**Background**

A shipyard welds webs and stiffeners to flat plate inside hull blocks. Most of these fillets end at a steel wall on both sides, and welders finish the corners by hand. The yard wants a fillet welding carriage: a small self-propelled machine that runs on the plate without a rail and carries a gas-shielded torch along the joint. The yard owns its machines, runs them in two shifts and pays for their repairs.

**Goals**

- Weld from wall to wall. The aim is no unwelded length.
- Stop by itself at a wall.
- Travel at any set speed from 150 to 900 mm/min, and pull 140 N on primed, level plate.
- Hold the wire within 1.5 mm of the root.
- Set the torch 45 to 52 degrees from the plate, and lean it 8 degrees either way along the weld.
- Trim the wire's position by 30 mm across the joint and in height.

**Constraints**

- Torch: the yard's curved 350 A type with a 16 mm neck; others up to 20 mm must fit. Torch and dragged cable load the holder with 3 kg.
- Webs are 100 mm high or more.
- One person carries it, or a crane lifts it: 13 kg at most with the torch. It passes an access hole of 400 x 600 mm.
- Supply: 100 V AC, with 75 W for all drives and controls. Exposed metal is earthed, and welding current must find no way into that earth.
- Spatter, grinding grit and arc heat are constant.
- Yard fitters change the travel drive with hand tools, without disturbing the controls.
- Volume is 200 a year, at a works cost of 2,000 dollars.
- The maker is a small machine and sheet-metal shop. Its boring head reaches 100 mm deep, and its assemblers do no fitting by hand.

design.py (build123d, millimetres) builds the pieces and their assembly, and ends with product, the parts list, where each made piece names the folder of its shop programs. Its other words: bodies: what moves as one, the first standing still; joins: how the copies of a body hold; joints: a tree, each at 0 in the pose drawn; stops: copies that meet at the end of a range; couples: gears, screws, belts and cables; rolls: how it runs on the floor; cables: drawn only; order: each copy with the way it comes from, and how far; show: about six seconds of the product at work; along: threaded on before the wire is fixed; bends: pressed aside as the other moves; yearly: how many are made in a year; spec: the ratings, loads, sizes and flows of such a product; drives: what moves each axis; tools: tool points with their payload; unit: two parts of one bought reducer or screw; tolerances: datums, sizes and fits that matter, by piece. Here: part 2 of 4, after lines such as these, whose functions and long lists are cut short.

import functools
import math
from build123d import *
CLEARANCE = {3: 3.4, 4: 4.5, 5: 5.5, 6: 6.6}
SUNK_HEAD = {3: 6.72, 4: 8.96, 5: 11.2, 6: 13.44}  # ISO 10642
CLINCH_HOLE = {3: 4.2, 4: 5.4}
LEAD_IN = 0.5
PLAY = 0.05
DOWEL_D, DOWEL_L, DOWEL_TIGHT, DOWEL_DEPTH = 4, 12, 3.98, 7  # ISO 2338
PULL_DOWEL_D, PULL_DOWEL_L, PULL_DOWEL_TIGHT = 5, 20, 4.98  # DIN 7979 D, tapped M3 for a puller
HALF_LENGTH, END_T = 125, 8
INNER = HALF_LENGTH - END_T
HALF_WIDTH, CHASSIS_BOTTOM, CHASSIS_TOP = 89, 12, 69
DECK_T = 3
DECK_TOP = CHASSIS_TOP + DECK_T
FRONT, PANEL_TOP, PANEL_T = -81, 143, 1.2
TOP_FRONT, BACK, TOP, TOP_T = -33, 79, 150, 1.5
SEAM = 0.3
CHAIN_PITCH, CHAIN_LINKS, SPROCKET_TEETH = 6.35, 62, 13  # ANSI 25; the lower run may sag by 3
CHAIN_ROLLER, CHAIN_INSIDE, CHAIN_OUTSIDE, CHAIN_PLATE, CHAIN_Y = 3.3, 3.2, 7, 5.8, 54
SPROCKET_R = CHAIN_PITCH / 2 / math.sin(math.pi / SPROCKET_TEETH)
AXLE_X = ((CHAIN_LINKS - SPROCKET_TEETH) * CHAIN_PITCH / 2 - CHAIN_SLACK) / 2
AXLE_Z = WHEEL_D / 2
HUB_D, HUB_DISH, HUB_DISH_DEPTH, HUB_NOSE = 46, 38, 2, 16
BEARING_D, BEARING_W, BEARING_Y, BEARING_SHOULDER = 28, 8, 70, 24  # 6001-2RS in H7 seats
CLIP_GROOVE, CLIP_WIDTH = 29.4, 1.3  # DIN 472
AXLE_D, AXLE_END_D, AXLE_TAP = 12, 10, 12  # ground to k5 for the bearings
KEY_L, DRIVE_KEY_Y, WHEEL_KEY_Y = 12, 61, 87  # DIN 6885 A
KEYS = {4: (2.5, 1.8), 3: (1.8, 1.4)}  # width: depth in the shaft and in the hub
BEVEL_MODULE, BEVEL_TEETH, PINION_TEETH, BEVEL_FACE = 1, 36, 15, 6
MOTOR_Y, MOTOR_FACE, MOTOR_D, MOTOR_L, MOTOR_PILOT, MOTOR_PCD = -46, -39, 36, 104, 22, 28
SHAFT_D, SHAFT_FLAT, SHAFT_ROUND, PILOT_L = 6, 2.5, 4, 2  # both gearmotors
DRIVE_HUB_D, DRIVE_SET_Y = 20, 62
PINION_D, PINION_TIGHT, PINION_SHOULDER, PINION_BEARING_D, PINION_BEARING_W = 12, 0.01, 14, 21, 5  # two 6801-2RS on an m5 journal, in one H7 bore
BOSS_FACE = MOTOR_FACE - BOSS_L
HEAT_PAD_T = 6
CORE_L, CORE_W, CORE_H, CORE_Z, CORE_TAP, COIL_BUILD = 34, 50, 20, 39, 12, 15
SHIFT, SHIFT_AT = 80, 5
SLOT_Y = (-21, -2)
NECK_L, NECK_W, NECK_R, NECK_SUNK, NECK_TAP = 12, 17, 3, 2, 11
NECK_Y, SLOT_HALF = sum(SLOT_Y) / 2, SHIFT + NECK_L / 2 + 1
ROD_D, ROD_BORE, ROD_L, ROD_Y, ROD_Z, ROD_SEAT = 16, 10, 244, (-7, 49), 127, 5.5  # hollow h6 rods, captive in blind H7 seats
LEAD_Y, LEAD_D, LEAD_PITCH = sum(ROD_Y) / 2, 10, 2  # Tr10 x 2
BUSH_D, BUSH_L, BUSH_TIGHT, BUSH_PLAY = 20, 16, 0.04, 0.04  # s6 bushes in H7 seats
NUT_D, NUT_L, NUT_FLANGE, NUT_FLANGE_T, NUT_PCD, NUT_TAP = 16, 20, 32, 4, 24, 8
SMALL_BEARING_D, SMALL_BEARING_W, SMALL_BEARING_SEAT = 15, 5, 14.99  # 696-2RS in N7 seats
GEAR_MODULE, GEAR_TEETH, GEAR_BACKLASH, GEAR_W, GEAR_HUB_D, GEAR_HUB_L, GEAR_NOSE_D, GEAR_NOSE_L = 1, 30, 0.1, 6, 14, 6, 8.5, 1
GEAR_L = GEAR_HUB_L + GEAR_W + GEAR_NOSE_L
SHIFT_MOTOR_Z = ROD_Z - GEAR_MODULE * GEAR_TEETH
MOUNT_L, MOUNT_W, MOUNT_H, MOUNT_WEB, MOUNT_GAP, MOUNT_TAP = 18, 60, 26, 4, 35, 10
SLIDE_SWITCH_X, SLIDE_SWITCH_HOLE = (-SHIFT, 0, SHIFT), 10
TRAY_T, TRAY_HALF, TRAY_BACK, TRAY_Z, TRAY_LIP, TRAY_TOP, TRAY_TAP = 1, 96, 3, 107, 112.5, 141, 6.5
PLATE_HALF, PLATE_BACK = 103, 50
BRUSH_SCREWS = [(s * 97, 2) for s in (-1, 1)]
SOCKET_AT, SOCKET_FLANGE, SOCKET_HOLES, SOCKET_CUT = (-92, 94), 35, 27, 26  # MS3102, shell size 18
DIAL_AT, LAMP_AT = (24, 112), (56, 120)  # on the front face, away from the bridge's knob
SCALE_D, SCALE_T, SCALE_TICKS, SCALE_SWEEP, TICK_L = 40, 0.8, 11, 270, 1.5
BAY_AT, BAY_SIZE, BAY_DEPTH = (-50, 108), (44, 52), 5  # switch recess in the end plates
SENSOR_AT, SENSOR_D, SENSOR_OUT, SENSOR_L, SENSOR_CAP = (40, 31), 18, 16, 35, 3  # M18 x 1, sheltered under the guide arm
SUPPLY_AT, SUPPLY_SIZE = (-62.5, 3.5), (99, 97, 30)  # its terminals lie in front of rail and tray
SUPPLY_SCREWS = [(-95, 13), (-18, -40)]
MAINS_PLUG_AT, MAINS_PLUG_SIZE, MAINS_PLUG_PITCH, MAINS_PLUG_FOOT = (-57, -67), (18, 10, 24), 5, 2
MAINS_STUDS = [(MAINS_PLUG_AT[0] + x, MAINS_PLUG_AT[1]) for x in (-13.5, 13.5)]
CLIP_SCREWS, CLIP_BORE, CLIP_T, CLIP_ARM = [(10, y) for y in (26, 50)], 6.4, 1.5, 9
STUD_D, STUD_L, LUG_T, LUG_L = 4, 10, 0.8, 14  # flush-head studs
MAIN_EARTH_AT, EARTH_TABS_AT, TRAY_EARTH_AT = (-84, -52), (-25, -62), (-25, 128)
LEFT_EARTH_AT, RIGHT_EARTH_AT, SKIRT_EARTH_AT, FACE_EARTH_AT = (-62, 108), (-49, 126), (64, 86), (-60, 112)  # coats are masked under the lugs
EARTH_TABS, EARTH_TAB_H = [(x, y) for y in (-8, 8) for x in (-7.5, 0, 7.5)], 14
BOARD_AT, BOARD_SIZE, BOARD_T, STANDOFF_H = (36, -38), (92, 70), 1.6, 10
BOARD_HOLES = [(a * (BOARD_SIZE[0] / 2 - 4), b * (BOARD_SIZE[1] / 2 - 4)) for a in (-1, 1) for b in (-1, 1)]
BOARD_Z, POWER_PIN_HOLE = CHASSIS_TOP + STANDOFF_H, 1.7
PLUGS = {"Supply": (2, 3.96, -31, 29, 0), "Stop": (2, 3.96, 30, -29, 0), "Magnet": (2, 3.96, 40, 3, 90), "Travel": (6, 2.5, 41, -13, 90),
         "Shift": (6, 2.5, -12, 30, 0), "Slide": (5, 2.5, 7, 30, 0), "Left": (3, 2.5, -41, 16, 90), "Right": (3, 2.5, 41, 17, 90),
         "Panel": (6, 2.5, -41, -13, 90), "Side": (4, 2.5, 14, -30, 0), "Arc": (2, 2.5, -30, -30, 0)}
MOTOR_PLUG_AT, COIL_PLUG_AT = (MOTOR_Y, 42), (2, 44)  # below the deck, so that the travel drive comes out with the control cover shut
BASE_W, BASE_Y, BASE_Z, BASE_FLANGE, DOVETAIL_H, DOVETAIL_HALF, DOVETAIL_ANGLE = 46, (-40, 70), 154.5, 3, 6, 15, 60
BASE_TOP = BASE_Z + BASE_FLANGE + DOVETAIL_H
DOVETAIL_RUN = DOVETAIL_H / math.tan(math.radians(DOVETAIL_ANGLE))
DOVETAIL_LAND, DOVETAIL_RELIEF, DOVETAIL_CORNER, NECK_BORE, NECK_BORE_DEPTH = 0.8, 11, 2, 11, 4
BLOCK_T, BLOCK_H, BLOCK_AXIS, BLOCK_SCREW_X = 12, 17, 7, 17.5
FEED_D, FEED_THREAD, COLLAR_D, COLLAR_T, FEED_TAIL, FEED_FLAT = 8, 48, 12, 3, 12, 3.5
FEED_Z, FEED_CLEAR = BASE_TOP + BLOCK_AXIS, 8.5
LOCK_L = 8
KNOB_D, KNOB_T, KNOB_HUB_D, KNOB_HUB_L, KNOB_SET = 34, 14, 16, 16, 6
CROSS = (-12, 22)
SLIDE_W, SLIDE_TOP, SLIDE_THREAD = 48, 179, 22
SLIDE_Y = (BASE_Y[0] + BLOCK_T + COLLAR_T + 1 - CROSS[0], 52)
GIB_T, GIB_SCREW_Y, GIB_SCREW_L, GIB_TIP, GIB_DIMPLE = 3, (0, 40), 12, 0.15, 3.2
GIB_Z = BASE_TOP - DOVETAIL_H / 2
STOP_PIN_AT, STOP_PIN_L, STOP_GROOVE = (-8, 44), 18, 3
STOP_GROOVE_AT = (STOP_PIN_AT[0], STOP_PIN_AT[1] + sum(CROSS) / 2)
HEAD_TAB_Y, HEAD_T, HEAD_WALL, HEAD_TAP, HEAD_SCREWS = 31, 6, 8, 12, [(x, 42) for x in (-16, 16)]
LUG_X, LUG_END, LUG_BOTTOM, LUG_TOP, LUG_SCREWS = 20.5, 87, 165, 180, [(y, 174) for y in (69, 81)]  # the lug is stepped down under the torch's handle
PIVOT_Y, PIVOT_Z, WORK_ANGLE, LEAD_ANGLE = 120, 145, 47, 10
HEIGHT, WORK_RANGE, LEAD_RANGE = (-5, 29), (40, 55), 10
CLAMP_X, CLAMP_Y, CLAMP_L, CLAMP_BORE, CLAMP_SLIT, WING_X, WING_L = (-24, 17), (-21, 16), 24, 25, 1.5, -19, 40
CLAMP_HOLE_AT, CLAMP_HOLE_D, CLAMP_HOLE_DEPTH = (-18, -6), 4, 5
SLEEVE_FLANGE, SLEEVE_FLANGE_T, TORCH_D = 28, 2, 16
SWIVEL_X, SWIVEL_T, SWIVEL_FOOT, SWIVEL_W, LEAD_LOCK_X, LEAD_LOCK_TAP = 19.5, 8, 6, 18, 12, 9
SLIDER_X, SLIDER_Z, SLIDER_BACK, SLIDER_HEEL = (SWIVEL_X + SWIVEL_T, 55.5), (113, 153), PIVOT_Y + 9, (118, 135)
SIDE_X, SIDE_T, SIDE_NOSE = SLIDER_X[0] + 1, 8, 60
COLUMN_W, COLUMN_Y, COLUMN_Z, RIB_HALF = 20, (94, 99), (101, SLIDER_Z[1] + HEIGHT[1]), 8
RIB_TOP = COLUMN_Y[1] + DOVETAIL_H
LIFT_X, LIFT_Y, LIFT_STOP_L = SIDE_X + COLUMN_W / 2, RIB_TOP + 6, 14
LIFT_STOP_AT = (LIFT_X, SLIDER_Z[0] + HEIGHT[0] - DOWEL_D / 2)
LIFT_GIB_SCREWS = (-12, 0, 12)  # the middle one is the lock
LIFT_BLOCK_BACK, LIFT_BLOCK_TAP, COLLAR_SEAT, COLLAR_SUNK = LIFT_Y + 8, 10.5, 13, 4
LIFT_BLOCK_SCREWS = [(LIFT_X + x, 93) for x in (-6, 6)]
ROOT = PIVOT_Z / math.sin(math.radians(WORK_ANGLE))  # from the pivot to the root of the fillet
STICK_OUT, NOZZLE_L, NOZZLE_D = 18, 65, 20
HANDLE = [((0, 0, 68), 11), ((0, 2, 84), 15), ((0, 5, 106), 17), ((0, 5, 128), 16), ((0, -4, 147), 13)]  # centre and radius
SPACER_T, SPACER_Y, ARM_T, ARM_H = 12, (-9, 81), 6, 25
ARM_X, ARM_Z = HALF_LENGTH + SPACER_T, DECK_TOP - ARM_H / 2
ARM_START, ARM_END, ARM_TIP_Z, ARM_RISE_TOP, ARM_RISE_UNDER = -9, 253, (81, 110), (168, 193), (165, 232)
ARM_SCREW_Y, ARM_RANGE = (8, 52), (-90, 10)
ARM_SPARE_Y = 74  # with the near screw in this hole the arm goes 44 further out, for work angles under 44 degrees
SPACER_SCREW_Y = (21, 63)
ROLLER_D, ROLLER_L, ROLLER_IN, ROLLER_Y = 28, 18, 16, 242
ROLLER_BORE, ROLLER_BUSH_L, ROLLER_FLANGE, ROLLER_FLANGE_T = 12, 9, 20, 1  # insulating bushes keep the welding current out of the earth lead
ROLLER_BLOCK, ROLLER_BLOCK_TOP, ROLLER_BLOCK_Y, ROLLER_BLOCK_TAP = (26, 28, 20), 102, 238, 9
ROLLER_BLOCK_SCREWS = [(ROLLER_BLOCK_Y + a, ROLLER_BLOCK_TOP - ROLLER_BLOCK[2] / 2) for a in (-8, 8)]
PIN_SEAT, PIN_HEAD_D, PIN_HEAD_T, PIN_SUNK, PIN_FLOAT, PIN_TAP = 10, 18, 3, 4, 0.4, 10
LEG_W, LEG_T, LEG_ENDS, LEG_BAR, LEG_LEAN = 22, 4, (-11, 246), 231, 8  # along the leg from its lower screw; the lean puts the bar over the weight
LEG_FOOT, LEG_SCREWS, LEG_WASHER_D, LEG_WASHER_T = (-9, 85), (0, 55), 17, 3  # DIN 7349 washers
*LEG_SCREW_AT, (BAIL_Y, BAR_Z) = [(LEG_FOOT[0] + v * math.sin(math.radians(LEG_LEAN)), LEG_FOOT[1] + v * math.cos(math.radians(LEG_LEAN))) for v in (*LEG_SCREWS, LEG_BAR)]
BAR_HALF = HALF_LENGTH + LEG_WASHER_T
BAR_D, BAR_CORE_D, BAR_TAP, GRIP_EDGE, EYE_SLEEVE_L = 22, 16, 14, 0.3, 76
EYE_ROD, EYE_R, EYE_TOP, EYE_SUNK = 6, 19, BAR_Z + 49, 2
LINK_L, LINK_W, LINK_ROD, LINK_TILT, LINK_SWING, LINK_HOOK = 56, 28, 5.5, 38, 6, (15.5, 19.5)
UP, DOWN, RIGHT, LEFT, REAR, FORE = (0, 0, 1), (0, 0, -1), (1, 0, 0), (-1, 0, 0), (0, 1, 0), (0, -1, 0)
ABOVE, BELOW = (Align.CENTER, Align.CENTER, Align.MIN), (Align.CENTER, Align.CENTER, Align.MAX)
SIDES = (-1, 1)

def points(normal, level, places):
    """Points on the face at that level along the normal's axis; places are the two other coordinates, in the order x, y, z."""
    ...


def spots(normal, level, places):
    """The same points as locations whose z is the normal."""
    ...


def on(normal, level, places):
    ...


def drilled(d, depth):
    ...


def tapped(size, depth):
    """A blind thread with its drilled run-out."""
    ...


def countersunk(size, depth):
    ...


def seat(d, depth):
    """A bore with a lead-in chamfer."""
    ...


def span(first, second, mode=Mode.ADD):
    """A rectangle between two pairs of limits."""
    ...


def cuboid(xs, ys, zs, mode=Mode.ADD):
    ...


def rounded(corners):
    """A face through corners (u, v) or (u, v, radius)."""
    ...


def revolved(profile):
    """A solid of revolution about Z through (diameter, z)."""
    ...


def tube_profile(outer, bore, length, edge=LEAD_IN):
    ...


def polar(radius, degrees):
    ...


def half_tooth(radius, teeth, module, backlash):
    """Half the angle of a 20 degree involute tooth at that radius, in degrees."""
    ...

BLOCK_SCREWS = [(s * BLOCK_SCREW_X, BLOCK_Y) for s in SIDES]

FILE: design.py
def make_bridge_base():
    """The male dovetail, keyed on the saddle's neck."""
    flange, root = BASE_Z + BASE_FLANGE, DOVETAIL_HALF - DOVETAIL_RUN
    edge = DOVETAIL_HALF - DOVETAIL_LAND * DOVETAIL_RUN / DOVETAIL_H
    start = BASE_Y[0] + BLOCK_T
    rib = [(BASE_W / 2, BASE_Y[0]), (BASE_W / 2, start), (root, start, 3.5), (root, start + DOVETAIL_RELIEF, DOVETAIL_CORNER), (edge, start + DOVETAIL_RELIEF), (edge, BASE_Y[1])]
    with BuildPart() as base:
        cuboid((-BASE_W / 2, BASE_W / 2), BASE_Y, (BASE_Z, flange))
        with BuildSketch(Plane.XY.offset(flange)):
            add(rounded(rib + [(-c[0], *c[1:]) for c in rib[::-1]]))
        extrude(amount=DOVETAIL_H)
        with BuildSketch(Plane.XZ.offset(-BASE_Y[1])):
            for s in SIDES:
                add(rounded([(s * root, flange), (s * DOVETAIL_HALF, flange), (s * DOVETAIL_HALF, BASE_TOP)]))
        extrude(amount=BASE_Y[1] - start - DOVETAIL_RELIEF + DOVETAIL_CORNER, mode=Mode.SUBTRACT)
        with BuildSketch(Plane.XY.offset(BASE_Z)):
            with Locations((0, NECK_Y)):
                RectangleRounded(NECK_L, NECK_W, NECK_R)
        extrude(amount=NECK_SUNK, mode=Mode.SUBTRACT)
        with BuildSketch(Plane.XY.offset(BASE_TOP)):
            with Locations(STOP_GROOVE_AT):
                SlotCenterToCenter(CROSS[1] - CROSS[0] - 0.4, DOWEL_D + 0.4, rotation=90)
        extrude(amount=-STOP_GROOVE, mode=Mode.SUBTRACT)
        with on(UP, BASE_TOP, [(0, NECK_Y)]):
            drilled(NECK_BORE, NECK_BORE_DEPTH)
            drilled(CLEARANCE[6], BASE_TOP - BASE_Z)
        with on(UP, BASE_TOP, BLOCK_SCREWS):
            drilled(4, BASE_TOP - BASE_Z)
    return base.part


SLIDE_BOTTOM = BASE_TOP - DOVETAIL_H + SEAM
SLIDE_RUN = DOVETAIL_RUN * (BASE_TOP - SLIDE_BOTTOM) / DOVETAIL_H
WAY = (-DOVETAIL_HALF - PLAY, DOVETAIL_HALF + PLAY + GIB_T + SEAM)


def make_bridge_slide():
    with BuildPart() as slide:
        cuboid((-SLIDE_W / 2, SLIDE_W / 2), SLIDE_Y, (SLIDE_BOTTOM, SLIDE_TOP))
        with BuildSketch(Plane.XZ.offset(-SLIDE_Y[1])):
            add(rounded([(WAY[0], BASE_TOP), (WAY[0] + SLIDE_RUN, SLIDE_BOTTOM), (WAY[1] - SLIDE_RUN, SLIDE_BOTTOM), (WAY[1], BASE_TOP)]))
        extrude(amount=SLIDE_Y[1] - SLIDE_Y[0], mode=Mode.SUBTRACT)
        with on(FORE, SLIDE_Y[0], [(0, FEED_Z)]):
            drilled(FEED_D, SLIDE_THREAD)
        with on(REAR, SLIDE_Y[1], [(0, FEED_Z)]):
            drilled(FEED_CLEAR, SLIDE_Y[1] - SLIDE_Y[0] - SLIDE_THREAD)
        with on(UP, SLIDE_TOP, HEAD_SCREWS):
            tapped(5, HEAD_TAP)
        with on(UP, SLIDE_TOP, [STOP_PIN_AT]):
            drilled(DOWEL_TIGHT, SLIDE_TOP - BASE_TOP)
        with on(RIGHT, SLIDE_W / 2, [(y, GIB_Z) for y in GIB_SCREW_Y]):
            drilled(3, SLIDE_W / 2)
    return slide.part


GIB_SECTION = [(x - DOVETAIL_RUN * depth / DOVETAIL_H, -depth) for x, depth in ((0, DOVETAIL_H - SEAM), (GIB_T, DOVETAIL_H - SEAM), (GIB_T, 0.2), (0, 0.2))]
LIFT_GIB_ENDS = [s * (SLIDER_Z[1] - SLIDER_Z[0]) / 2 for s in SIDES]


def gib_strip(ends, screws):
    """Runs along y; the origin is on the dovetail's tip, and the screws sit in dimples."""
    with BuildPart() as gib:
        with BuildSketch(Plane.XZ.offset(-ends[1])):
            add(rounded(GIB_SECTION))
        extrude(amount=ends[1] - ends[0])
        with on(RIGHT, GIB_T, [(y, -DOVETAIL_H / 2) for y in screws]):
            drilled(GIB_DIMPLE, GIB_T - GIB_TIP)
    return gib.part


def make_gib():
    return gib_strip(SLIDE_Y, GIB_SCREW_Y)


def make_height_gib():
    return gib_strip(LIFT_GIB_ENDS, LIFT_GIB_SCREWS)


def make_screw_block():
    """The feed screw runs along z through the origin; the block's foot is at -y."""
    top = BLOCK_H - BLOCK_AXIS
    with BuildPart() as block:
        cuboid((-BASE_W / 2, BASE_W / 2), (-BLOCK_AXIS, top), (-BLOCK_T, 0))
        with on(UP, 0, [(0, 0)]):
            seat(FEED_D, BLOCK_T)
        with on(REAR, top, [(x, -BLOCK_T / 2) for x, y in BLOCK_SCREWS]):
            drilled(CLEARANCE[4], BLOCK_H)
        with on(REAR, top, [(0, -BLOCK_T / 2)]):
            drilled(4, top)
    return block.part


JOURNAL_D, FEED_END, FLAT_END, FEED_RELIEF = FEED_D - PLAY, -BLOCK_T - FEED_TAIL, -BLOCK_T - 2, (6.2, 3)


def make_feed_screw():
    tip, (relief_d, relief_l) = COLLAR_T + FEED_THREAD, FEED_RELIEF
    with BuildPart() as screw:
        add(revolved([(0, FEED_END), (JOURNAL_D - 1, FEED_END), (JOURNAL_D, FEED_END + 0.5), (JOURNAL_D, 0), (COLLAR_D, 0), (COLLAR_D, COLLAR_T), (relief_d, COLLAR_T),
                      (relief_d, COLLAR_T + relief_l), (FEED_D, COLLAR_T + relief_l), (FEED_D, tip - 1), (FEED_D - 2, tip), (0, tip)]))
        cuboid((-FEED_D, FEED_D), (FEED_FLAT, FEED_D), (FEED_END, FLAT_END), Mode.SUBTRACT)
    return screw.part


HEAD_TOP = SLIDE_TOP + HEAD_T


def make_head_block():
    wall = SLIDE_Y[1] + HEAD_WALL
    with BuildPart() as block:
        with BuildSketch(Plane.XY.offset(LUG_BOTTOM)):
            add(rounded([(-SLIDE_W / 2, HEAD_TAB_Y), (SLIDE_W / 2, HEAD_TAB_Y), (SLIDE_W / 2, SLIDE_Y[1], 8), (SIDE_X, SIDE_NOSE), (SIDE_X, LUG_END), (LUG_X, LUG_END, 2),
                         (LUG_X, wall, 6), (-SLIDE_W / 2, wall)]))
        extrude(amount=HEAD_TOP - LUG_BOTTOM)
        cuboid((-SLIDE_W, SLIDE_W), (HEAD_TAB_Y, SLIDE_Y[1]), (LUG_BOTTOM, SLIDE_TOP), Mode.SUBTRACT)
        cuboid((-SLIDE_W, SLIDE_W), (wall, LUG_END), (LUG_TOP, HEAD_TOP), Mode.SUBTRACT)
        with on(UP, HEAD_TOP, HEAD_SCREWS):
            drilled(CLEARANCE[5], HEAD_T)
        with on(RIGHT, SIDE_X, LUG_SCREWS):
            drilled(5, SIDE_X - LUG_X)
    return block.part


def make_side_plate():
    """An arm from the head block's lug, and a column with the height slide's male dovetail."""
    across, flange, (low, top) = (SIDE_X, SIDE_X + COLUMN_W), COLUMN_Y[1], COLUMN_Z
    root, edge = RIB_HALF - DOVETAIL_RUN, RIB_HALF - DOVETAIL_LAND * DOVETAIL_RUN / DOVETAIL_H
    flank = [(root, flange), (edge, RIB_TOP - DOVETAIL_LAND), (edge, RIB_TOP)]
    with BuildPart() as plate:
        cuboid((SIDE_X, SIDE_X + SIDE_T), (SIDE_NOSE, LUG_END), (LUG_BOTTOM, top))
        cuboid(across, (LUG_END, flange), (LUG_BOTTOM, top))
        cuboid(across, COLUMN_Y, COLUMN_Z)
        with BuildSketch(Plane.XY.offset(low)):
            add(rounded([(LIFT_X + s * x, y) for s in SIDES for x, y in flank[::s]]))
        extrude(amount=top - low)
        with on(RIGHT, SIDE_X + SIDE_T, LUG_SCREWS):
            drilled(CLEARANCE[5], SIDE_T)
        with on(UP, top, LIFT_BLOCK_SCREWS):
            tapped(4, LIFT_BLOCK_TAP)
        with on(REAR, RIB_TOP, [LIFT_STOP_AT]):
            drilled(DOWEL_TIGHT, RIB_TOP - COLUMN_Y[0])
    return plate.part


SLIDER_FRONT, SLIDER_MIDDLE = COLUMN_Y[1] + SEAM, sum(SLIDER_Z) / 2
SLIDER_WAY = (LIFT_X - RIB_HALF - PLAY, LIFT_X + RIB_HALF + PLAY + GIB_T + SEAM)
SLIDER_SCREWS = [(RIB_TOP - DOVETAIL_H / 2, SLIDER_MIDDLE + z) for z in LIFT_GIB_SCREWS]


def make_height_slider():
    (left, right), (low, top), (heel_y, heel_z) = SLIDER_X, SLIDER_Z, SLIDER_HEEL
    with BuildPart() as slider:
        with BuildSketch(Plane.YZ.offset(left)):
            add(rounded([(SLIDER_FRONT, low), (heel_y, low, 3), (SLIDER_BACK, heel_z, 6), (SLIDER_BACK, top, 4), (SLIDER_FRONT, top)]))
        extrude(amount=right - left)
        with BuildSketch(Plane.XY.offset(low)):
            add(rounded([(SLIDER_WAY[0], RIB_TOP), (SLIDER_WAY[0] + SLIDE_RUN, SLIDER_FRONT), (SLIDER_WAY[1] - SLIDE_RUN, SLIDER_FRONT), (SLIDER_WAY[1], RIB_TOP)]))
        extrude(amount=top - low, mode=Mode.SUBTRACT)
        with on(UP, top, [(LIFT_X, LIFT_Y)]):
            drilled(FEED_D, SLIDE_THREAD)
        with on(DOWN, low, [(LIFT_X, LIFT_Y)]):
            drilled(FEED_CLEAR, top - low - SLIDE_THREAD)
        with on(RIGHT, right, [(PIVOT_Y, PIVOT_Z)]):
            drilled(CLEARANCE[6], right - left)
        with on(RIGHT, right, SLIDER_SCREWS):
            drilled(3, right - LIFT_X)
    return slider.part


LIFT_BLOCK_TOP = COLUMN_Z[1] + COLLAR_SUNK + BLOCK_T


def make_height_block():
    """Carries the height screw, whose collar is sunk; its underside is the slider's upper stop."""
    with BuildPart() as block:
        cuboid((SIDE_X, SIDE_X + COLUMN_W), (LUG_END, LIFT_BLOCK_BACK), (COLUMN_Z[1], LIFT_BLOCK_TOP))
        fillet(block.edges().filter_by(Axis.Z).group_by(Axis.Y)[-1], 6)
        with on(DOWN, COLUMN_Z[1], [(LIFT_X, LIFT_Y)]):
            drilled(COLLAR_SEAT, COLLAR_SUNK)
        with on(DOWN, COLUMN_Z[1] + COLLAR_SUNK, [(LIFT_X, LIFT_Y)]):
            seat(FEED_D, BLOCK_T)
        with on(UP, LIFT_BLOCK_TOP, LIFT_BLOCK_SCREWS):
            drilled(CLEARANCE[4], COLLAR_SUNK + BLOCK_T)
    return block.part


def make_swivel():
    """The torch lies along z. The work angle turns about x, the lead angle about y."""
    outer, under, r = SWIVEL_X + SWIVEL_T, CLAMP_Y[0] - SWIVEL_FOOT, SWIVEL_W / 2
    with BuildPart() as swivel:
        with BuildSketch():
            add(rounded([(-r, under), (outer, under, 4), (outer, 12), (SWIVEL_X, 12), (SWIVEL_X, CLAMP_Y[0], 3), (-r, CLAMP_Y[0])]))
        extrude(amount=r, both=True)
        with on(RIGHT, outer, [(0, 0)]):
            drilled(6, SWIVEL_T)
        with on(FORE, under, [(0, 0)]):
            drilled(CLEARANCE[6], SWIVEL_FOOT)
        with BuildSketch(Plane.XZ.offset(-under)):
            SlotArc(Edge.make_circle(LEAD_LOCK_X, start_angle=-LEAD_RANGE, end_angle=LEAD_RANGE), CLEARANCE[5])
        extrude(amount=SWIVEL_FOOT, dir=REAR, mode=Mode.SUBTRACT)
    return swivel.part


def make_torch_clamp():
    with BuildPart() as clamp:
        with BuildSketch() as section:
            span(CLAMP_X, CLAMP_Y)
            fillet(section.vertices(), 3)
            Circle(CLAMP_BORE / 2, mode=Mode.SUBTRACT)
            span((CLAMP_X[0], 0), (-CLAMP_SLIT / 2, CLAMP_SLIT / 2), Mode.SUBTRACT)
        extrude(amount=CLAMP_L / 2, both=True)
        with on(UP, CLAMP_L / 2, [(0, 0)]):
            seat(CLAMP_BORE, CLAMP_L)
        with on(UP, CLAMP_L / 2, [CLAMP_HOLE_AT]):
            drilled(CLAMP_HOLE_D, CLAMP_HOLE_DEPTH)
        with on(REAR, CLAMP_Y[1], [(WING_X, 0)]):
            drilled(CLEARANCE[5], CLAMP_Y[1])
            drilled(5, CLAMP_Y[1] - CLAMP_Y[0])
        with on(FORE, CLAMP_Y[0], [(0, 0)]):
            drilled(6, -CLAMP_Y[0])
        with on(FORE, CLAMP_Y[0], [(LEAD_LOCK_X, 0)]):
            tapped(5, LEAD_LOCK_TAP)
    return clamp.part


SLEEVE_D = CLAMP_BORE - 0.02


def make_torch_sleeve():
    """Insulates the torch; sleeves with bores of 16 to 22 suit other torches."""
    top = CLAMP_L + SLEEVE_FLANGE_T
    with BuildPart() as sleeve:
        add(revolved([(TORCH_D, 0), (SLEEVE_D - 1, 0), (SLEEVE_D, 0.5), (SLEEVE_D, CLAMP_L), (SLEEVE_FLANGE, CLAMP_L), (SLEEVE_FLANGE, top), (TORCH_D + 1, top), (TORCH_D, top - 0.5)]))
        cuboid((-SLEEVE_FLANGE, 0), (-CLAMP_SLIT / 2, CLAMP_SLIT / 2), (0, top), Mode.SUBTRACT)
    return sleeve.part


# ================================================================ guide arms and bail
def make_arm_spacer():
    with BuildPart() as spacer:
        cuboid((0, SPACER_T), SPACER_Y, (-ARM_H / 2, ARM_H / 2))
        with on(RIGHT, SPACER_T, [(y, 0) for y in SPACER_SCREW_Y]):
            countersunk(5, SPACER_T)
        with on(RIGHT, SPACER_T, [(y, 0) for y in (*ARM_SCREW_Y, ARM_SPARE_Y)]):
            drilled(6, SPACER_T)
    return spacer.part


def make_guide_arm():
    low, high = ARM_Z - ARM_H / 2, ARM_Z + ARM_H / 2
    first, last = ARM_SCREW_Y[0] - ARM_RANGE[1], ARM_SCREW_Y[1] - ARM_RANGE[0]
    with BuildPart() as arm:
        with BuildSketch(Plane.YZ):
            add(rounded([(ARM_START, low, 2), (ARM_RISE_UNDER[0], low, 20), (ARM_RISE_UNDER[1], ARM_TIP_Z[0], 15), (ARM_END, ARM_TIP_Z[0], 4), (ARM_END, ARM_TIP_Z[1], 4),
                         (ARM_RISE_TOP[1], ARM_TIP_Z[1], 5), (ARM_RISE_TOP[0], high, 10), (ARM_START, high, 2)]))
            with Locations(((first + last) / 2, ARM_Z)):
                SlotOverall(last - first + 6, 6.4, mode=Mode.SUBTRACT)
            with Locations(*ROLLER_BLOCK_SCREWS):
                Circle(CLEARANCE[4] / 2, mode=Mode.SUBTRACT)
        extrude(amount=ARM_T / 2, both=True)
    return arm.part


def make_roller_block():
    """The origin is on the roller's axis, half way up. Turned over, it fits the other arm."""
    length, width, height = ROLLER_BLOCK
    off = ROLLER_BLOCK_Y - ROLLER_Y
    with BuildPart() as block:
        cuboid((ROLLER_IN - length, ROLLER_IN), (off - width / 2, off + width / 2), (-height / 2, height / 2))
        for s in SIDES:
            with on((0, 0, s), s * height / 2, [(0, 0)]):
                drilled(PIN_SEAT, PIN_SUNK)
        with on(UP, height / 2, [(0, 0)]):
            drilled(CLEARANCE[5], height)
        with on(RIGHT, ROLLER_IN, [(y - ROLLER_Y, 0) for y, z in ROLLER_BLOCK_SCREWS]):
            tapped(4, ROLLER_BLOCK_TAP)
    return block.part


def make_guide_roller():
    with BuildPart() as roller:
        add(revolved(tube_profile(ROLLER_D, ROLLER_BORE, ROLLER_L)))
    return roller.part


PIN_D, PIN_L = PIN_SEAT - PLAY, ROLLER_L + 2 * ROLLER_FLANGE_T + PIN_FLOAT + PIN_SUNK


def make_roller_pin():
    with BuildPart() as pin:
        add(revolved([(0, -PIN_HEAD_T), (PIN_HEAD_D - 1, -PIN_HEAD_T), (PIN_HEAD_D, 0.5 - PIN_HEAD_T), (PIN_HEAD_D, 0), (PIN_D, 0), (PIN_D, PIN_L - 0.5), (PIN_D - 1, PIN_L), (0, PIN_L)]))
        with on(UP, PIN_L, [(0, 0)]):
            tapped(5, PIN_TAP)
    return pin.part


def make_bail_leg():
    with BuildPart() as leg:
        with BuildSketch(Plane.YZ):
            with Locations((0, sum(LEG_ENDS) / 2)):
                SlotOverall(LEG_ENDS[1] - LEG_ENDS[0], LEG_W, rotation=90)
            with Locations(*[(0, z) for z in (*LEG_SCREWS, LEG_BAR)]):
                Circle(CLEARANCE[6] / 2, mode=Mode.SUBTRACT)
        extrude(amount=LEG_T / 2, both=True)
    return leg.part


def make_handle_bar():
    with BuildPart() as bar:
        Cylinder(BAR_CORE_D / 2, 2 * BAR_HALF)
        chamfer(bar.edges().filter_by(GeomType.CIRCLE), LEAD_IN)
        for s in SIDES:
            with on((0, 0, s), s * BAR_HALF, [(0, 0)]):
                tapped(6, BAR_TAP)
    return bar.part


GRIP_L, GRIP_BORE = BAR_HALF - EYE_SLEEVE_L / 2 - SEAM, BAR_CORE_D + 0.2


def make_grip():
    """Captive on the bar and a little short, so that the legs are drawn against metal."""
    with BuildPart() as grip:
        add(revolved(tube_profile(BAR_D, GRIP_BORE, GRIP_L, GRIP_EDGE)))
    return grip.part


EYE_FEET, EYE_SEAT = [(0, EYE_SLEEVE_L / 2 + s * EYE_R) for s in SIDES], EYE_ROD + 0.2


def make_eye_sleeve():
    with BuildPart() as sleeve:
        add(revolved(tube_profile(BAR_D, GRIP_BORE, EYE_SLEEVE_L, GRIP_EDGE)))
        with on(RIGHT, BAR_D / 2, EYE_FEET):
            drilled(EYE_SEAT, EYE_SUNK)
        with on(LEFT, -BAR_D / 2, [(0, EYE_SLEEVE_L / 2)]):
            drilled(3, BAR_D / 2)
    return sleeve.part


EYE_FOOT_Z = BAR_Z + BAR_D / 2 - EYE_SUNK
EYE_LEG = EYE_TOP - EYE_ROD / 2 - EYE_R - EYE_FOOT_Z


def make_lifting_eye():
    with BuildPart() as eye:
        with BuildLine(Plane.XZ):
            Line((-EYE_R, 0), (-EYE_R, EYE_LEG))
            CenterArc((0, EYE_LEG), EYE_R, 180, -180)
            Line((EYE_R, EYE_LEG), (EYE_R, 0))
        with BuildSketch():
            with Locations((-EYE_R, 0)):
                Circle(EYE_ROD / 2)
        sweep()
    return eye.part


def make_controller_board():
    with BuildPart() as board:
        with BuildSketch():
            RectangleRounded(*BOARD_SIZE, 2)
            with Locations(*BOARD_HOLES):
                Circle(1.6, mode=Mode.SUBTRACT)
            for poles, pitch, x, y, turn in (header for header in PLUGS.values() if header[1] > 3):
                with Locations(Location((x, y), turn)), GridLocations(pitch, 0, poles, 1):
                    Circle(POWER_PIN_HOLE / 2, mode=Mode.SUBTRACT)
        extrude(amount=BOARD_T)
    return board.part


# ================================================================ standard parts
def shank(d, length):
    tip = min(0.12 * d, 0.6)
    return [(0, -length), (d - 2 * tip, -length), (d, tip - length)]


def hex_socket(across, top, depth):
    with BuildPart(mode=Mode.PRIVATE) as key:
        with BuildSketch(Plane.XY.offset(top)):
            RegularPolygon(across / 2, 6, major_radius=False)
        extrude(amount=-depth)
    return key.part


def make_screw(name):
    """A screw by its standard, such as ISO4762 M4x12."""
    standard, size = name.split(" M")
    d, length = map(int, size.split("x"))
    head, high = {"ISO4762": ({3: 5.5, 4: 7, 5: 8.5, 6: 10}.get(d), d), "ISO7380": ({3: 5.7, 4: 7.6, 5: 9.5, 6: 10.5}[d], 0.55 * d), "ISO7045": ({3: 5.6, 4: 8}.get(d), {3: 2.4, 4: 3.1}.get(d)),
                  "ISO4017": (d, 4), "ISO10642": (SUNK_HEAD[d], 0), "ISO4026": (d, 0)}[standard]
    with BuildPart() as screw:
        if standard == "ISO10642":
            add(revolved([*shank(d, length), (d, (d - head) / 2), (head, 0), (0, 0)]))
        else:
            add(revolved([*shank(d, length), (d, 0), (0, 0)]))
        if standard == "ISO4017":
            with BuildSketch():
                RegularPolygon(5, 6, major_radius=False)
            extrude(amount=high)
        elif high:
            Cylinder(head / 2, high, align=ABOVE)
            fillet(screw.edges().sort_by(Axis.Z)[-1], high * (0.1 if standard == "ISO4762" else 0.55 if standard == "ISO7045" else 0.85))
        if standard == "ISO7045":
            for turn in (0, 90):
                with Locations((0, 0, high)):
                    Box(head / 2, d / 5, high / 2, rotation=(0, 0, turn), align=BELOW, mode=Mode.SUBTRACT)
        elif standard != "ISO4017":
            add(hex_socket(d * {"ISO4762": 0.8, "ISO4026": 0.5}.get(standard, 0.63), high, 0.45 * d), mode=Mode.SUBTRACT)
    return screw.part


def make_nut(d, across, high):
    with BuildPart() as nut:
        with BuildSketch():
            RegularPolygon(across / 2, 6, major_radius=False)
            Circle(d / 2, mode=Mode.SUBTRACT)
        extrude(amount=high)
    return nut.part


def make_ring(outer, bore, length):
    with BuildPart() as ring:
        Cylinder(outer / 2, length, align=ABOVE)
        Cylinder(bore / 2, length, align=ABOVE, mode=Mode.SUBTRACT)
    return ring.part


def make_pin(d, length, edge=0.4):
    with BuildPart() as pin:
        Cylinder(d / 2, length, align=ABOVE)
        chamfer(pin.edges().filter_by(GeomType.CIRCLE), edge)
    return pin.part


def make_pull_dowel():
    with BuildPart() as dowel:
        add(make_pin(PULL_DOWEL_D, PULL_DOWEL_L))
        with on(DOWN, 0, [(0, 0)]):
            drilled(3, 6)
    return dowel.part


def make_clinch_nut(size):
    body, high = {3: (6.3, 1.5), 4: (7.9, 2)}[size]
    with BuildPart() as nut:
        add(revolved([(size, -0.9), (CLINCH_HOLE[size], -0.9), (CLINCH_HOLE[size], 0), (body, 0), (body, high), (size, high)]))
    return nut.part


def make_key(width):
    with BuildPart() as key:
        with BuildSketch(Plane.YZ):
            SlotOverall(KEY_L, width, rotation=90)
        extrude(amount=width)
    return key.part


def make_circlip():
    with BuildPart() as clip:
        with BuildSketch():
            Circle(CLIP_GROOVE / 2)
            Circle(BEARING_SHOULDER / 2 + 0.3, mode=Mode.SUBTRACT)
            with PolarLocations(12, 2, 160, 80):
                Circle(2)
                Circle(0.8, mode=Mode.SUBTRACT)
            span((-BEARING_D, 0), (-2.5, 2.5), Mode.SUBTRACT)
        extrude(amount=CLIP_WIDTH - 0.1)
    return clip.part


def make_grommet(hole):
    bore, flange = hole - 3, hole + 5
    with BuildPart() as grommet:
        add(revolved([(bore, -2), (hole - 0.5, -2), (hole + 1.2, 0), (hole, 0), (hole, DECK_T), (flange, DECK_T), (flange, DECK_T + 2), (bore, DECK_T + 2)]))
    return grommet.part


# ================================================================ bought units
def bevel_teeth(teeth, mate, length):
    """The toothed cone of a straight bevel gear and its blank's section, with the apex at the origin."""
    cone, m = math.atan2(teeth, mate), BEVEL_MODULE
    reach = m * math.hypot(teeth, mate) / 2
    back = reach * math.tan(cone)
    at = lambda r, f=1: (2 * f * r * math.cos(cone), f * (reach / math.cos(cone) - r * math.sin(cone)))
    radii = [back + m * h for h in (-1.25, -0.7, -0.3, 0.1, 0.5, 1.05)]
    flank = [(at(r)[0] / 2 / at(r)[1], half_tooth(r, 2 * back / m, m, 0.12) / math.cos(cone)) for r in radii]
    outline = [(slope, 360 * k / teeth + s * half) for k in range(teeth) for s in SIDES for slope, half in flank[::-s]]
    ends = [Wire.make_polygon([(*polar(slope * z, a), z) for slope, a in outline]) for z in (3, length + 1)]
    small = 1 - BEVEL_FACE / reach
    return Solid.make_loft(ends, ruled=True), [at(back - 1.6 * m, small), at(back + 0.95 * m, small), at(back + 0.95 * m), at(back - 2.2 * m)]


def keyed_hub(start, end):
    """Bore, keyway and set screw hole of a hub on the axle; the set screw is 8 short of the bearing."""
    with on(UP, end, [(0, 0)]):
        drilled(AXLE_D, end - start)
    cuboid((0, AXLE_D / 2 + KEYS[4][1]), (-2, 2), (start, end), Mode.SUBTRACT)
    with on(LEFT, -DRIVE_HUB_D / 2, [(0, end - BEARING_Y + DRIVE_SET_Y)]):
        drilled(4, DRIVE_HUB_D / 2)

def make_bevel_gear():
    length = BEARING_Y + MOTOR_Y
    teeth, rim = bevel_teeth(BEVEL_TEETH, PINION_TEETH, length)
    with BuildPart() as gear:
        add(revolved([(0, rim[0][1]), *rim, (DRIVE_HUB_D, rim[3][1]), (DRIVE_HUB_D, length - 4), (HUB_NOSE, length - 4), (HUB_NOSE, length), (0, length)]))
        add(teeth, mode=Mode.INTERSECT)
        keyed_hub(0, length)
    return gear.part


def make_bevel_pinion():
    """A pinion shaft. The gearmotor's flat slides into its bore, with play, and gives it only torque."""
    shoulder, face = AXLE_X + BOSS_FACE, AXLE_X + MOTOR_FACE
    end, bore, journal = face - PILOT_L, SHAFT_D + PLAY, PINION_D + PINION_TIGHT
    teeth, rim = bevel_teeth(PINION_TEETH, BEVEL_TEETH, shoulder)
    with BuildPart() as pinion:
        add(revolved([(0, rim[0][1]), *rim, (0, rim[3][1])]))
        add(teeth, mode=Mode.INTERSECT)
        add(revolved([(0, rim[3][1]), (PINION_SHOULDER, rim[3][1]), (PINION_SHOULDER, shoulder), (journal, shoulder), (journal, end - 0.3), (journal - 0.6, end), (0, end)]))
        with BuildSketch(Plane.XY.offset(end)):
            Circle(bore / 2)
            span((SHAFT_FLAT + PLAY / 2, SHAFT_D), (-SHAFT_D, SHAFT_D), Mode.SUBTRACT)
        extrude(amount=shoulder - end, mode=Mode.SUBTRACT)
        with on(UP, end, [(0, 0)]):
            seat(bore, SHAFT_ROUND - PILOT_L + 0.5)
    return pinion.part


def make_sprocket():
    length = BEARING_Y - CHAIN_Y
    with BuildPart() as sprocket:
        with BuildSketch():
            Circle(SPROCKET_R + 1.5)
            with PolarLocations(SPROCKET_R, SPROCKET_TEETH):
                Circle(CHAIN_ROLLER / 2, mode=Mode.SUBTRACT)
                Polygon((-0.7, -1.45), (2.5, -3), (2.5, 3), (-0.7, 1.45), align=None, mode=Mode.SUBTRACT)
        extrude(amount=1.4, both=True)
        add(revolved([(0, 0), (DRIVE_HUB_D, 0), (DRIVE_HUB_D, length - 4), (HUB_NOSE, length - 4), (HUB_NOSE, length), (0, length)]))
        keyed_hub(-2, length)
    return sprocket.part


def make_chain():
    """Lies in XY round both sprockets, with a roller on top of the left one."""
    step, run = 360 / SPROCKET_TEETH, (CHAIN_LINKS - SPROCKET_TEETH) // 2
    turn = [polar(SPROCKET_R, 90 + step * k) for k in range(SPROCKET_TEETH // 2 + 1)]
    half = [(x - AXLE_X, y) for x, y in turn] + [(2 * AXLE_X * (k + 0.5) / (run + 0.5) - AXLE_X, -SPROCKET_R) for k in range(run)]
    pins = half + [(-x, -y) for x, y in half]
    with BuildPart() as chain:
        with BuildSketch(Plane.XY.offset(CHAIN_INSIDE / 2), Plane.XY.offset(-CHAIN_OUTSIDE / 2)):
            SlotCenterToCenter(2 * AXLE_X, 2 * SPROCKET_R + 4)
            SlotCenterToCenter(2 * AXLE_X, 2 * SPROCKET_R - 4.6, mode=Mode.SUBTRACT)
            with Locations(*pins):
                Circle(CHAIN_PLATE / 2)
        extrude(amount=(CHAIN_OUTSIDE - CHAIN_INSIDE) / 2)
        with Locations(*pins):
            Cylinder(CHAIN_ROLLER / 2, CHAIN_INSIDE)
    return chain.part


def make_gearmotor(d, length, pilot, holes, plug_at=None):
    """Gearhead, motor and encoder cap, behind the face at z = 0."""
    head, cap = 0.4 * length, 12 - length
    with BuildPart() as motor:
        add(revolved([(0, -length), (d - 4, -length), (d - 2, 1 - length), (d - 2, cap), (d - 0.6, cap), (d - 0.6, -head), (d, -head), (d, 0), (pilot - PLAY, 0), (pilot - PLAY, PILOT_L),
                      (pilot - 4, PILOT_L), (pilot - 4, PILOT_L - 0.5), (SHAFT_D + PLAY, PILOT_L - 0.5), (SHAFT_D + PLAY, -10), (0, -10)]))
        with on(UP, 0, holes):
            drilled(3, 6)
        if plug_at:
            with on(DOWN, -length, [plug_at]):
                sunk_plug(13)
    return motor.part


def make_motor_shaft(length):
    with BuildPart() as shaft:
        add(revolved([(0, -10), (SHAFT_D, -10), (SHAFT_D, length - 0.4), (SHAFT_D - 0.8, length), (0, length)]))
        cuboid((SHAFT_FLAT, SHAFT_D), (-SHAFT_D, SHAFT_D), (SHAFT_ROUND, length), Mode.SUBTRACT)
    return shaft.part


def make_coil():
    with BuildPart() as coil:
        with BuildSketch(Plane.XZ):
            RectangleRounded(CORE_W + 2 * COIL_BUILD, CORE_H + 2 * COIL_BUILD, COIL_BUILD)
            Rectangle(CORE_W + 0.1, CORE_H + 0.1, mode=Mode.SUBTRACT)
        extrude(amount=CORE_L / 2, both=True)
        with on(RIGHT, CORE_W / 2 + COIL_BUILD, [(COIL_PLUG_AT[0], COIL_PLUG_AT[1] - CORE_Z)]):
            sunk_plug(7)
    return coil.part


def make_heat_pad():
    with BuildPart() as pad:
        Box(CORE_W, CORE_L, HEAT_PAD_T, align=ABOVE)
    return pad.part


def make_lead_screw():
    """Its gear stands off the shoulder, and is set against the bearing to take up the end play."""
    end, gear = INNER + SMALL_BEARING_W, INNER - GEAR_L - 0.5
    with BuildPart() as screw:
        add(revolved([(0, -end), (SHAFT_D - 0.6, -end), (SHAFT_D, 0.3 - end), (SHAFT_D, -INNER), (7.5, -INNER), (7.5, 3 - INNER), (LEAD_D, 4 - INNER), (LEAD_D, gear - 1), (LEAD_D - 2, gear),
                      (SHAFT_D, gear), (SHAFT_D, end - 0.3), (SHAFT_D - 0.6, end), (0, end)]))
        cuboid((SHAFT_FLAT, SHAFT_D), (-SHAFT_D, SHAFT_D), (gear + 0.5, gear + 0.5 + GEAR_HUB_L), Mode.SUBTRACT)
    return screw.part


def make_lead_nut():
    with BuildPart() as nut:
        with BuildSketch():
            Circle(NUT_FLANGE / 2)
            Rectangle(NUT_FLANGE, NUT_D + 2, mode=Mode.INTERSECT)
            with GridLocations(NUT_PCD, 0, 2, 1):
                Circle(CLEARANCE[3] / 2, mode=Mode.SUBTRACT)
        extrude(amount=NUT_FLANGE_T)
        Cylinder((NUT_D - PLAY) / 2, NUT_L - NUT_FLANGE_T, align=BELOW)
        with on(UP, NUT_FLANGE_T, [(0, 0)]):
            drilled(LEAD_D + 0.1, NUT_L)
    return nut.part


def make_slide_switch():
    with BuildPart() as switch:
        cuboid((-5, 5), (-4, 4), (0, 7.4))
        cuboid((5, 18), (-4, 4), (0, 4))
        with on(UP, 4, [(SLIDE_SWITCH_HOLE, 0)]):
            drilled(3.2, 4)
    return switch.part


def make_end_sensor():
    with BuildPart() as sensor:
        add(revolved([(0, SENSOR_OUT - SENSOR_L), (SENSOR_D, SENSOR_OUT - SENSOR_L), (SENSOR_D, SENSOR_OUT - SENSOR_CAP), (SENSOR_D - 1.5, SENSOR_OUT - SENSOR_CAP), (SENSOR_D - 1.5, SENSOR_OUT - 1), (SENSOR_D - 3, SENSOR_OUT), (0, SENSOR_OUT)]))
    return sensor.part


def make_slot_brush():
    """A strip brush; its bristles part round the saddle's neck."""
    back, gap = SLOT_Y[1], NECK_L / 2
    with BuildPart() as brush:
        cuboid((1 - PLATE_HALF, PLATE_HALF - 1), (back, back + 8), (-3, 0))
        with BuildSketch(Plane.XY.offset(-1.8)):
            span((-SLOT_HALF, SLOT_HALF), (SLOT_Y[0] + 0.2, back))
            add(rounded([(SHIFT_AT + s * w, y) for s, w, y in ((-1, gap, back), (1, gap, back), (1, gap + 2, SLOT_Y[0]), (-1, gap + 2, SLOT_Y[0]))]), mode=Mode.SUBTRACT)
        extrude(amount=-1.2)
        with on(UP, 0, BRUSH_SCREWS):
            drilled(CLEARANCE[4], 3)
    return brush.part


SUPPLY_LEDGE, SUPPLY_FOOT = (12, 16), 1.2
TERMINALS = {name: (SUPPLY_AT[0] - 30 + 11 * k, SUPPLY_AT[1] - SUPPLY_SIZE[1] / 2 + 6, DECK_TOP + SUPPLY_LEDGE[1]) for k, name in enumerate(("L", "N", "PE", "0 V", "24 V"))}


def make_power_supply():
    length, width, height = SUPPLY_SIZE
    holes = [(x - SUPPLY_AT[0], y - SUPPLY_AT[1]) for x, y in SUPPLY_SCREWS]
    with BuildPart() as supply:
        Box(length, width, height, align=ABOVE)
        cuboid((-length, length), (-width / 2, SUPPLY_LEDGE[0] - width / 2), (SUPPLY_LEDGE[1], height), Mode.SUBTRACT)
        with on(UP, height, holes):
            drilled(11, height - SUPPLY_FOOT)
            drilled(CLEARANCE[3], height)
        with Locations((10, 5, height)):
            with GridLocations(9, 30, 7, 2):
                Box(4, 24, 1, align=BELOW, mode=Mode.SUBTRACT)
    return supply.part


def make_plug(poles, pitch):
    """A keyed header with its plug in it."""
    length, width = (poles - 1) * pitch + (4.9 if pitch < 3 else 3.9), 5.8 if pitch < 3 else 8.5
    with BuildPart() as plug:
        Box(length, width, 7, align=ABOVE)
        Box(length - 1.6, width - 1.6, 10, align=ABOVE)
        cuboid((-1, 1), (width / 2 - 1, width / 2), (7, 9))
    return plug.part


def sunk_plug(length):
    """A latching plug, flush in its socket so that the travel drive passes the second axle. Only the gap round it shows."""
    Box(length + 1, 6, 1, align=BELOW, mode=Mode.SUBTRACT)
    Box(length, 5, 1, align=BELOW)


def make_mains_plug():
    """A flanged receptacle with its latching plug in it. The socket's leads enter the top; the carriage's leave the back."""
    length, width, height = MAINS_PLUG_SIZE
    feet = [(x - MAINS_PLUG_AT[0], 0) for x, y in MAINS_STUDS]
    with BuildPart() as plug:
        with BuildSketch():
            SlotCenterPoint((0, 0), feet[1], width)
            with Locations(*feet):
                Circle(CLEARANCE[3] / 2, mode=Mode.SUBTRACT)
        extrude(amount=MAINS_PLUG_FOOT)
        Box(length, width, 0.6 * height, align=ABOVE)
        Box(length - 2, width - 2, height, align=ABOVE)
        cuboid((-2, 2), (-width / 2, 1 - width / 2), (0, height - 3))
    return plug.part


SOCKET_FLANGE_T, SOCKET_REAR = 2.5, 12


def make_socket():
    with BuildPart() as socket:
        with BuildSketch():
            RectangleRounded(SOCKET_FLANGE, SOCKET_FLANGE, 3)
            with GridLocations(SOCKET_HOLES, SOCKET_HOLES, 2, 2):
                Circle(1.6, mode=Mode.SUBTRACT)
        extrude(amount=SOCKET_FLANGE_T)
        add(revolved([(0, -SOCKET_REAR), (SOCKET_CUT - 0.6, -SOCKET_REAR), (SOCKET_CUT - 0.6, 0), (28.6, 0), (28.6, 16), (27, 17), (23, 17), (23, 6), (0, 6)]))
        with Locations((0, 0, 6)):
            with PolarLocations(6, 5, 90):
                Cylinder(0.8, 8, align=ABOVE)
    return socket.part


TOGGLE_REAR, TOGGLE_BUSH = 15, 6


def make_toggle():
    with BuildPart() as toggle:
        cuboid((-5, 5), (-0.4, 0.4), (-TOGGLE_REAR, -10))
        cuboid((-6.5, 6.5), (-4, 4), (-10, 0))
        add(revolved([(0, 0), (6, 0), (6, TOGGLE_BUSH), (2.7, TOGGLE_BUSH), (3.2, 14.5), (2, 15.7), (0, 15.7)]))
    return toggle.part


def make_rocker():
    with BuildPart() as rocker:
        cuboid((-3.9, 3.9), (-2.4, 2.4), (-17.1, -11))
        cuboid((-9.5, 9.5), (-6.35, 6.35), (-11, 0))
        cuboid((-10.5, 10.5), (-7.5, 7.5), (0, 2))
        with BuildSketch(Plane.XZ):
            add(rounded([(-8.3, 2), (8.3, 2), (8.3, 5), (0, 3), (-8.3, 3)]))
        extrude(amount=5, both=True)
    return rocker.part


def make_panel_unit(profile):
    with BuildPart() as unit:
        add(revolved(profile))
    return unit.part


LAMP = [(0, -16), (12, -16), (12, 0), (15, 0), (14, 2), (10.5, 2), (10.5, 6), (9, 7), (0, 7)]
STOP_BUTTON = [(0, -26), (16, -26), (16, 0), (20, 0), (20, 4), (13, 4), (13, 9), (24, 9), (24, 12), (19, 14.5), (10, 15), (0, 15)]
FUSE_HOLDER = [(0, -24), (10, -24), (10, -12), (12, -12), (12, 0), (15, 0), (15, 2), (12, 2), (12, 5), (0, 5)]
POT_BODY = [(0, -10), (16, -10), (16, 0), (7, 0), (7, 4.1), (SHAFT_D + PLAY, 4.1), (SHAFT_D + PLAY, -4), (0, -4)]
POT_SHAFT = [(0, -4), (SHAFT_D, -4), (SHAFT_D, 9), (0, 9)]
THUMB_SCREW = [*shank(4, LOCK_L), (4, 0), (10, 0), (10, 5), (9, 6), (0, 6)]
GIB_LOCK_SCREW = [*shank(3, GIB_SCREW_L), (3, 0), (12, 0), (12, 2.5), (0, 2.5)]
ROLLER_BUSH = [(PIN_SEAT + BUSH_PLAY, -ROLLER_FLANGE_T), (ROLLER_FLANGE, -ROLLER_FLANGE_T), (ROLLER_FLANGE, 0), (ROLLER_BORE + BUSH_TIGHT, 0),
               (ROLLER_BORE + BUSH_TIGHT, ROLLER_BUSH_L - ROLLER_FLANGE_T), (PIN_SEAT + BUSH_PLAY, ROLLER_BUSH_L - ROLLER_FLANGE_T)]
NOZZLE = [(14, 0), (NOZZLE_D, 0), (NOZZLE_D, 14 - NOZZLE_L), (16, -NOZZLE_L), (14, -NOZZLE_L)]
NOZZLE_Z = STICK_OUT + NOZZLE_L - ROOT
TORCH_NECK = [(0, STICK_OUT - 8 - ROOT), (1.2, STICK_OUT - 8 - ROOT), (1.2, STICK_OUT + 2 - ROOT), (5, STICK_OUT + 2 - ROOT), (7, STICK_OUT + 25 - ROOT), (10, STICK_OUT + 25 - ROOT), (10, NOZZLE_Z - 14),
              (14, NOZZLE_Z - 14), (14, NOZZLE_Z), (TORCH_D, NOZZLE_Z), (TORCH_D, HANDLE[0][0][2]), (0, HANDLE[0][0][2])]
HANDLE_WAY = (0, -0.6, 0.8)
HANDLE_END = Plane(HANDLE[-1][0], z_dir=HANDLE_WAY)


def make_torch_handle():
    centres = [Vector(c) for c, r in HANDLE]
    ways = [UP, *(b - a for a, b in zip(centres, centres[2:])), HANDLE_WAY]
    with BuildPart() as handle:
        for (centre, radius), way in zip(HANDLE, ways):
            with BuildSketch(Plane(centre, x_dir=Vector(REAR).cross(Vector(way)), z_dir=way)):
                Circle(radius)
        loft()
    return handle.part


def make_knob(d, hub):
    """The bore's mouth is at z = 0; a flat knob has no hub."""
    reach = (KNOB_HUB_D if hub else d) / 2
    with BuildPart() as knob:
        with BuildSketch(Plane.XY.offset(-hub)):
            Circle(d / 2)
            with PolarLocations(d / 2 + 2.2, 12):
                Circle(3, mode=Mode.SUBTRACT)
        extrude(amount=-KNOB_T)
        add(revolved([(0, 0), (d + 1, 0), (d + 1, 2.5 - hub - KNOB_T), (d - 4, -hub - KNOB_T), (0, -hub - KNOB_T)]), mode=Mode.INTERSECT)
        Cylinder(KNOB_HUB_D / 2, hub + 1, align=BELOW)
        drilled(FEED_D, FEED_TAIL + 0.5)
        with on(REAR, reach, [(0, -KNOB_SET)]):
            drilled(4, reach)
    return knob.part


def make_wing_screw():
    with BuildPart() as screw:
        add(revolved([*shank(5, WING_L), (5, 0), (10, 0), (8, 7), (0, 7)]))
        with BuildSketch(Plane.XZ):
            for s in SIDES:
                add(rounded([(s * 2, 1), (s * 7, 3), (s * 13, 12, 3.5), (s * 7, 18, 3.5), (s * 2, 7)]))
        extrude(amount=1.25, both=True)
    return screw.part


def make_quick_link():
    radius, straight = (LINK_W - LINK_ROD) / 2, LINK_L - LINK_W
    with BuildPart() as link:
        for s in SIDES:
            with BuildSketch(Plane.XZ.offset(-s * straight / 2)):
                with Locations((radius, 0)):
                    Circle(LINK_ROD / 2)
            revolve(axis=Axis((0, s * straight / 2, 0), (0, 0, s)), revolution_arc=180)
        with Locations((-radius, 0), (radius, 0)):
            Cylinder(LINK_ROD / 2, straight, rotation=(90, 0, 0))
        with BuildSketch(Plane.XZ.offset(1)):
            with Locations((-radius, 0)):
                RegularPolygon(4, 6, major_radius=False)
        extrude(amount=straight / 2)
    return link.part


def make_earth_lug():
    with BuildPart() as lug:
        with BuildSketch():
            Circle(4.5)
            span((-11, 0), (-2, 2))
            Circle(2.15, mode=Mode.SUBTRACT)
        extrude(amount=LUG_T)
        cuboid((-LUG_L, 6 - LUG_L), (-2, 2), (0, 4))
    return lug.part


def make_earth_tabs():
    """A plate with upright tabs, each with its lead's receptacle on it."""
    with BuildPart() as tabs:
        with BuildSketch():
            RectangleRounded(22, 20, 1)
            Circle(2.15, mode=Mode.SUBTRACT)
        extrude(amount=LUG_T)
        with Locations(*EARTH_TABS):
            Box(5.5, 3, EARTH_TAB_H, align=ABOVE)
    return tabs.part


def make_cable_clip():
    """The origin is under its screw; the cables run along y."""
    r = CLIP_BORE / 2
    with BuildPart() as clip:
        with BuildSketch(Plane.XZ):
            span((-CLIP_ARM, 4), (0, CLIP_T))
            with Locations((-CLIP_ARM, r + 1)):
                Circle(r + 1)
                Circle(r, mode=Mode.SUBTRACT)
        extrude(amount=4.5, both=True)
        with on(UP, CLIP_T, [(0, 0)]):
            drilled(CLEARANCE[3], CLIP_T)
    return clip.part


# ================================================================ places
def frame(origin, x, z):
    return Location(Plane(origin, x_dir=x, z_dir=z))


HERE, BRIDGE, FLIP = Location(), Pos(SHIFT_AT, 0, 0), Rot(180, 0, 0)
AXLES = [frame((s * AXLE_X, 0, AXLE_Z), UP, REAR) * Rot(0, 0, turn) for s, turn in ((-1, 0), (1, 180 / SPROCKET_TEETH))]
AXLE_ENDS = [axle * way for axle in AXLES for way in (FLIP, HERE)]
BEARING_SEATS = [frame((x * AXLE_X, 0, AXLE_Z), UP, (0, y, 0)) for x in SIDES for y in SIDES]
BEVEL = AXLE_ENDS[0] * Pos(0, 0, -MOTOR_Y)
PINION = frame((-AXLE_X, MOTOR_Y, AXLE_Z), REAR, RIGHT)
TRAVEL_MOTOR = frame((MOTOR_FACE, MOTOR_Y, AXLE_Z), REAR, LEFT)
TRAVEL_MOTOR_HOLES = [polar(MOTOR_PCD / 2, 45 + 90 * k) for k in range(4)]
HALVES = [HERE, Rot(0, 0, 180)]
LEAD = frame((0, LEAD_Y, ROD_Z), UP, RIGHT) * Rot(0, 0, 180 / GEAR_TEETH)
SHIFT_MOTOR = frame((INNER - MOUNT_L, LEAD_Y, SHIFT_MOTOR_Z), REAR, RIGHT)
SHIFT_GEARS = [LEAD * Pos(0, 0, INNER - GEAR_L), SHIFT_MOTOR * Pos(0, 0, MOUNT_WEB + 0.5) * Rot(0, 0, 90)]
FEEDS = [frame((SHIFT_AT, BASE_Y[0] + BLOCK_T, FEED_Z), LEFT, REAR), frame((SHIFT_AT + LIFT_X, LIFT_Y, COLUMN_Z[1] + COLLAR_SUNK), LEFT, DOWN)]
GIB = BRIDGE * Pos(DOVETAIL_HALF + PLAY, 0, BASE_TOP)
HEIGHT_GIB = BRIDGE * frame((LIFT_X + RIB_HALF + PLAY, RIB_TOP, SLIDER_MIDDLE), RIGHT, REAR)
GIB_HEADS = [place * spot for place, screws in ((GIB, GIB_SCREW_Y), (HEIGHT_GIB, LIFT_GIB_SCREWS[::2]), (HEIGHT_GIB, LIFT_GIB_SCREWS[1:2]))
             for spot in spots(RIGHT, GIB_TIP + GIB_SCREW_L, [(y, -DOVETAIL_H / 2) for y in screws])]
PIVOT = (SHIFT_AT, PIVOT_Y, PIVOT_Z)
SWIVEL = Pos(*PIVOT) * Rot(90 - WORK_ANGLE, 0, 0)
TORCH = SWIVEL * Rot(0, LEAD_ANGLE, 0)
SWIVEL_SEATS = [TORCH * spot for spot in spots(FORE, CLAMP_Y[0] - SWIVEL_FOOT, [(0, 0), (LEAD_LOCK_X, 0)])]
ROLLER_X, ROLLER_BLOCK_Z = ARM_X - ROLLER_IN, ROLLER_BLOCK_TOP - ROLLER_BLOCK[2] / 2
ROLLER_Z = ROLLER_BLOCK_TOP - ROLLER_BLOCK[2] + PIN_SUNK - PIN_L
ROLLERS = [Pos(s * ROLLER_X, ROLLER_Y, ROLLER_Z + ROLLER_FLANGE_T) for s in SIDES]
MIRRORED = [Rot(0, 180, 0), HERE]
BAR = frame((0, BAIL_Y, BAR_Z), UP, RIGHT)
LINK = Pos(0, BAIL_Y, BAR_Z) * Rot(LINK_TILT, 0, 0) * Pos(*LINK_HOOK, (BAR_D + LINK_ROD) / 2 + SEAM) * Rot(0, 0, LINK_SWING) * Pos(0, (LINK_ROD - LINK_L) / 2, 0)
DIAL = spots(FORE, FRONT - SCALE_T - SEAM, [DIAL_AT])[0]
POT = spots(FORE, FRONT + PANEL_T, [DIAL_AT])[0]
BOARD = Pos(*BOARD_AT, BOARD_Z)
EARTHS = [  # each stud and the thickness that it passes
    (frame((*MAIN_EARTH_AT, CHASSIS_TOP), LEFT, UP), DECK_T), (frame((-HALF_LENGTH, *LEFT_EARTH_AT), UP, RIGHT), END_T - BAY_DEPTH), (frame((HALF_LENGTH, *RIGHT_EARTH_AT), UP, LEFT), END_T - BAY_DEPTH),
    (frame(*points(REAR, BACK, [SKIRT_EARTH_AT]), RIGHT, FORE), TOP_T), (frame(*points(REAR, TOP_FRONT, [TRAY_EARTH_AT]), UP, FORE), TRAY_T),
    (frame(*points(FORE, FRONT, [FACE_EARTH_AT]), LEFT, REAR), PANEL_T), (Pos(*EARTH_TABS_AT, CHASSIS_TOP), DECK_T)]
STUDS, LUGS = [stud for stud, t in EARTHS], [stud * Pos(0, 0, t) for stud, t in EARTHS]
PINION_BEARINGS = [(LEFT, BOSS_FACE + PINION_BEARING_W), (RIGHT, MOTOR_FACE - PILOT_L - PINION_BEARING_W)]
PLUG_AT = {name: (BOARD_AT[0] + x, BOARD_AT[1] + y, BOARD_Z + BOARD_T) for name, (poles, pitch, x, y, turn) in PLUGS.items()}


def both_ends(level, places):
    return [spot for s in SIDES for spot in spots((s, 0, 0), s * level, places)]


def at_ends(part, level, places):
    return [spot * part for spot in both_ends(level, places)]


def at(part, normal, level, places):
    return [spot * part for spot in spots(normal, level, places)]


def plug(name):
    return Pos(*PLUG_AT[name]) * Rot(0, 0, PLUGS[name][4]) * make_plug(*PLUGS[name][:2])


def set_screw(name, place, normal, tip, z):
    """A set screw in a hub, with its tip that far from the hub's axis."""
    reach = tip + int(SCREWS[name].split("x")[1])
    return place * spots(normal, sum(normal) * reach, [(0, z)])[0] * screw(name)
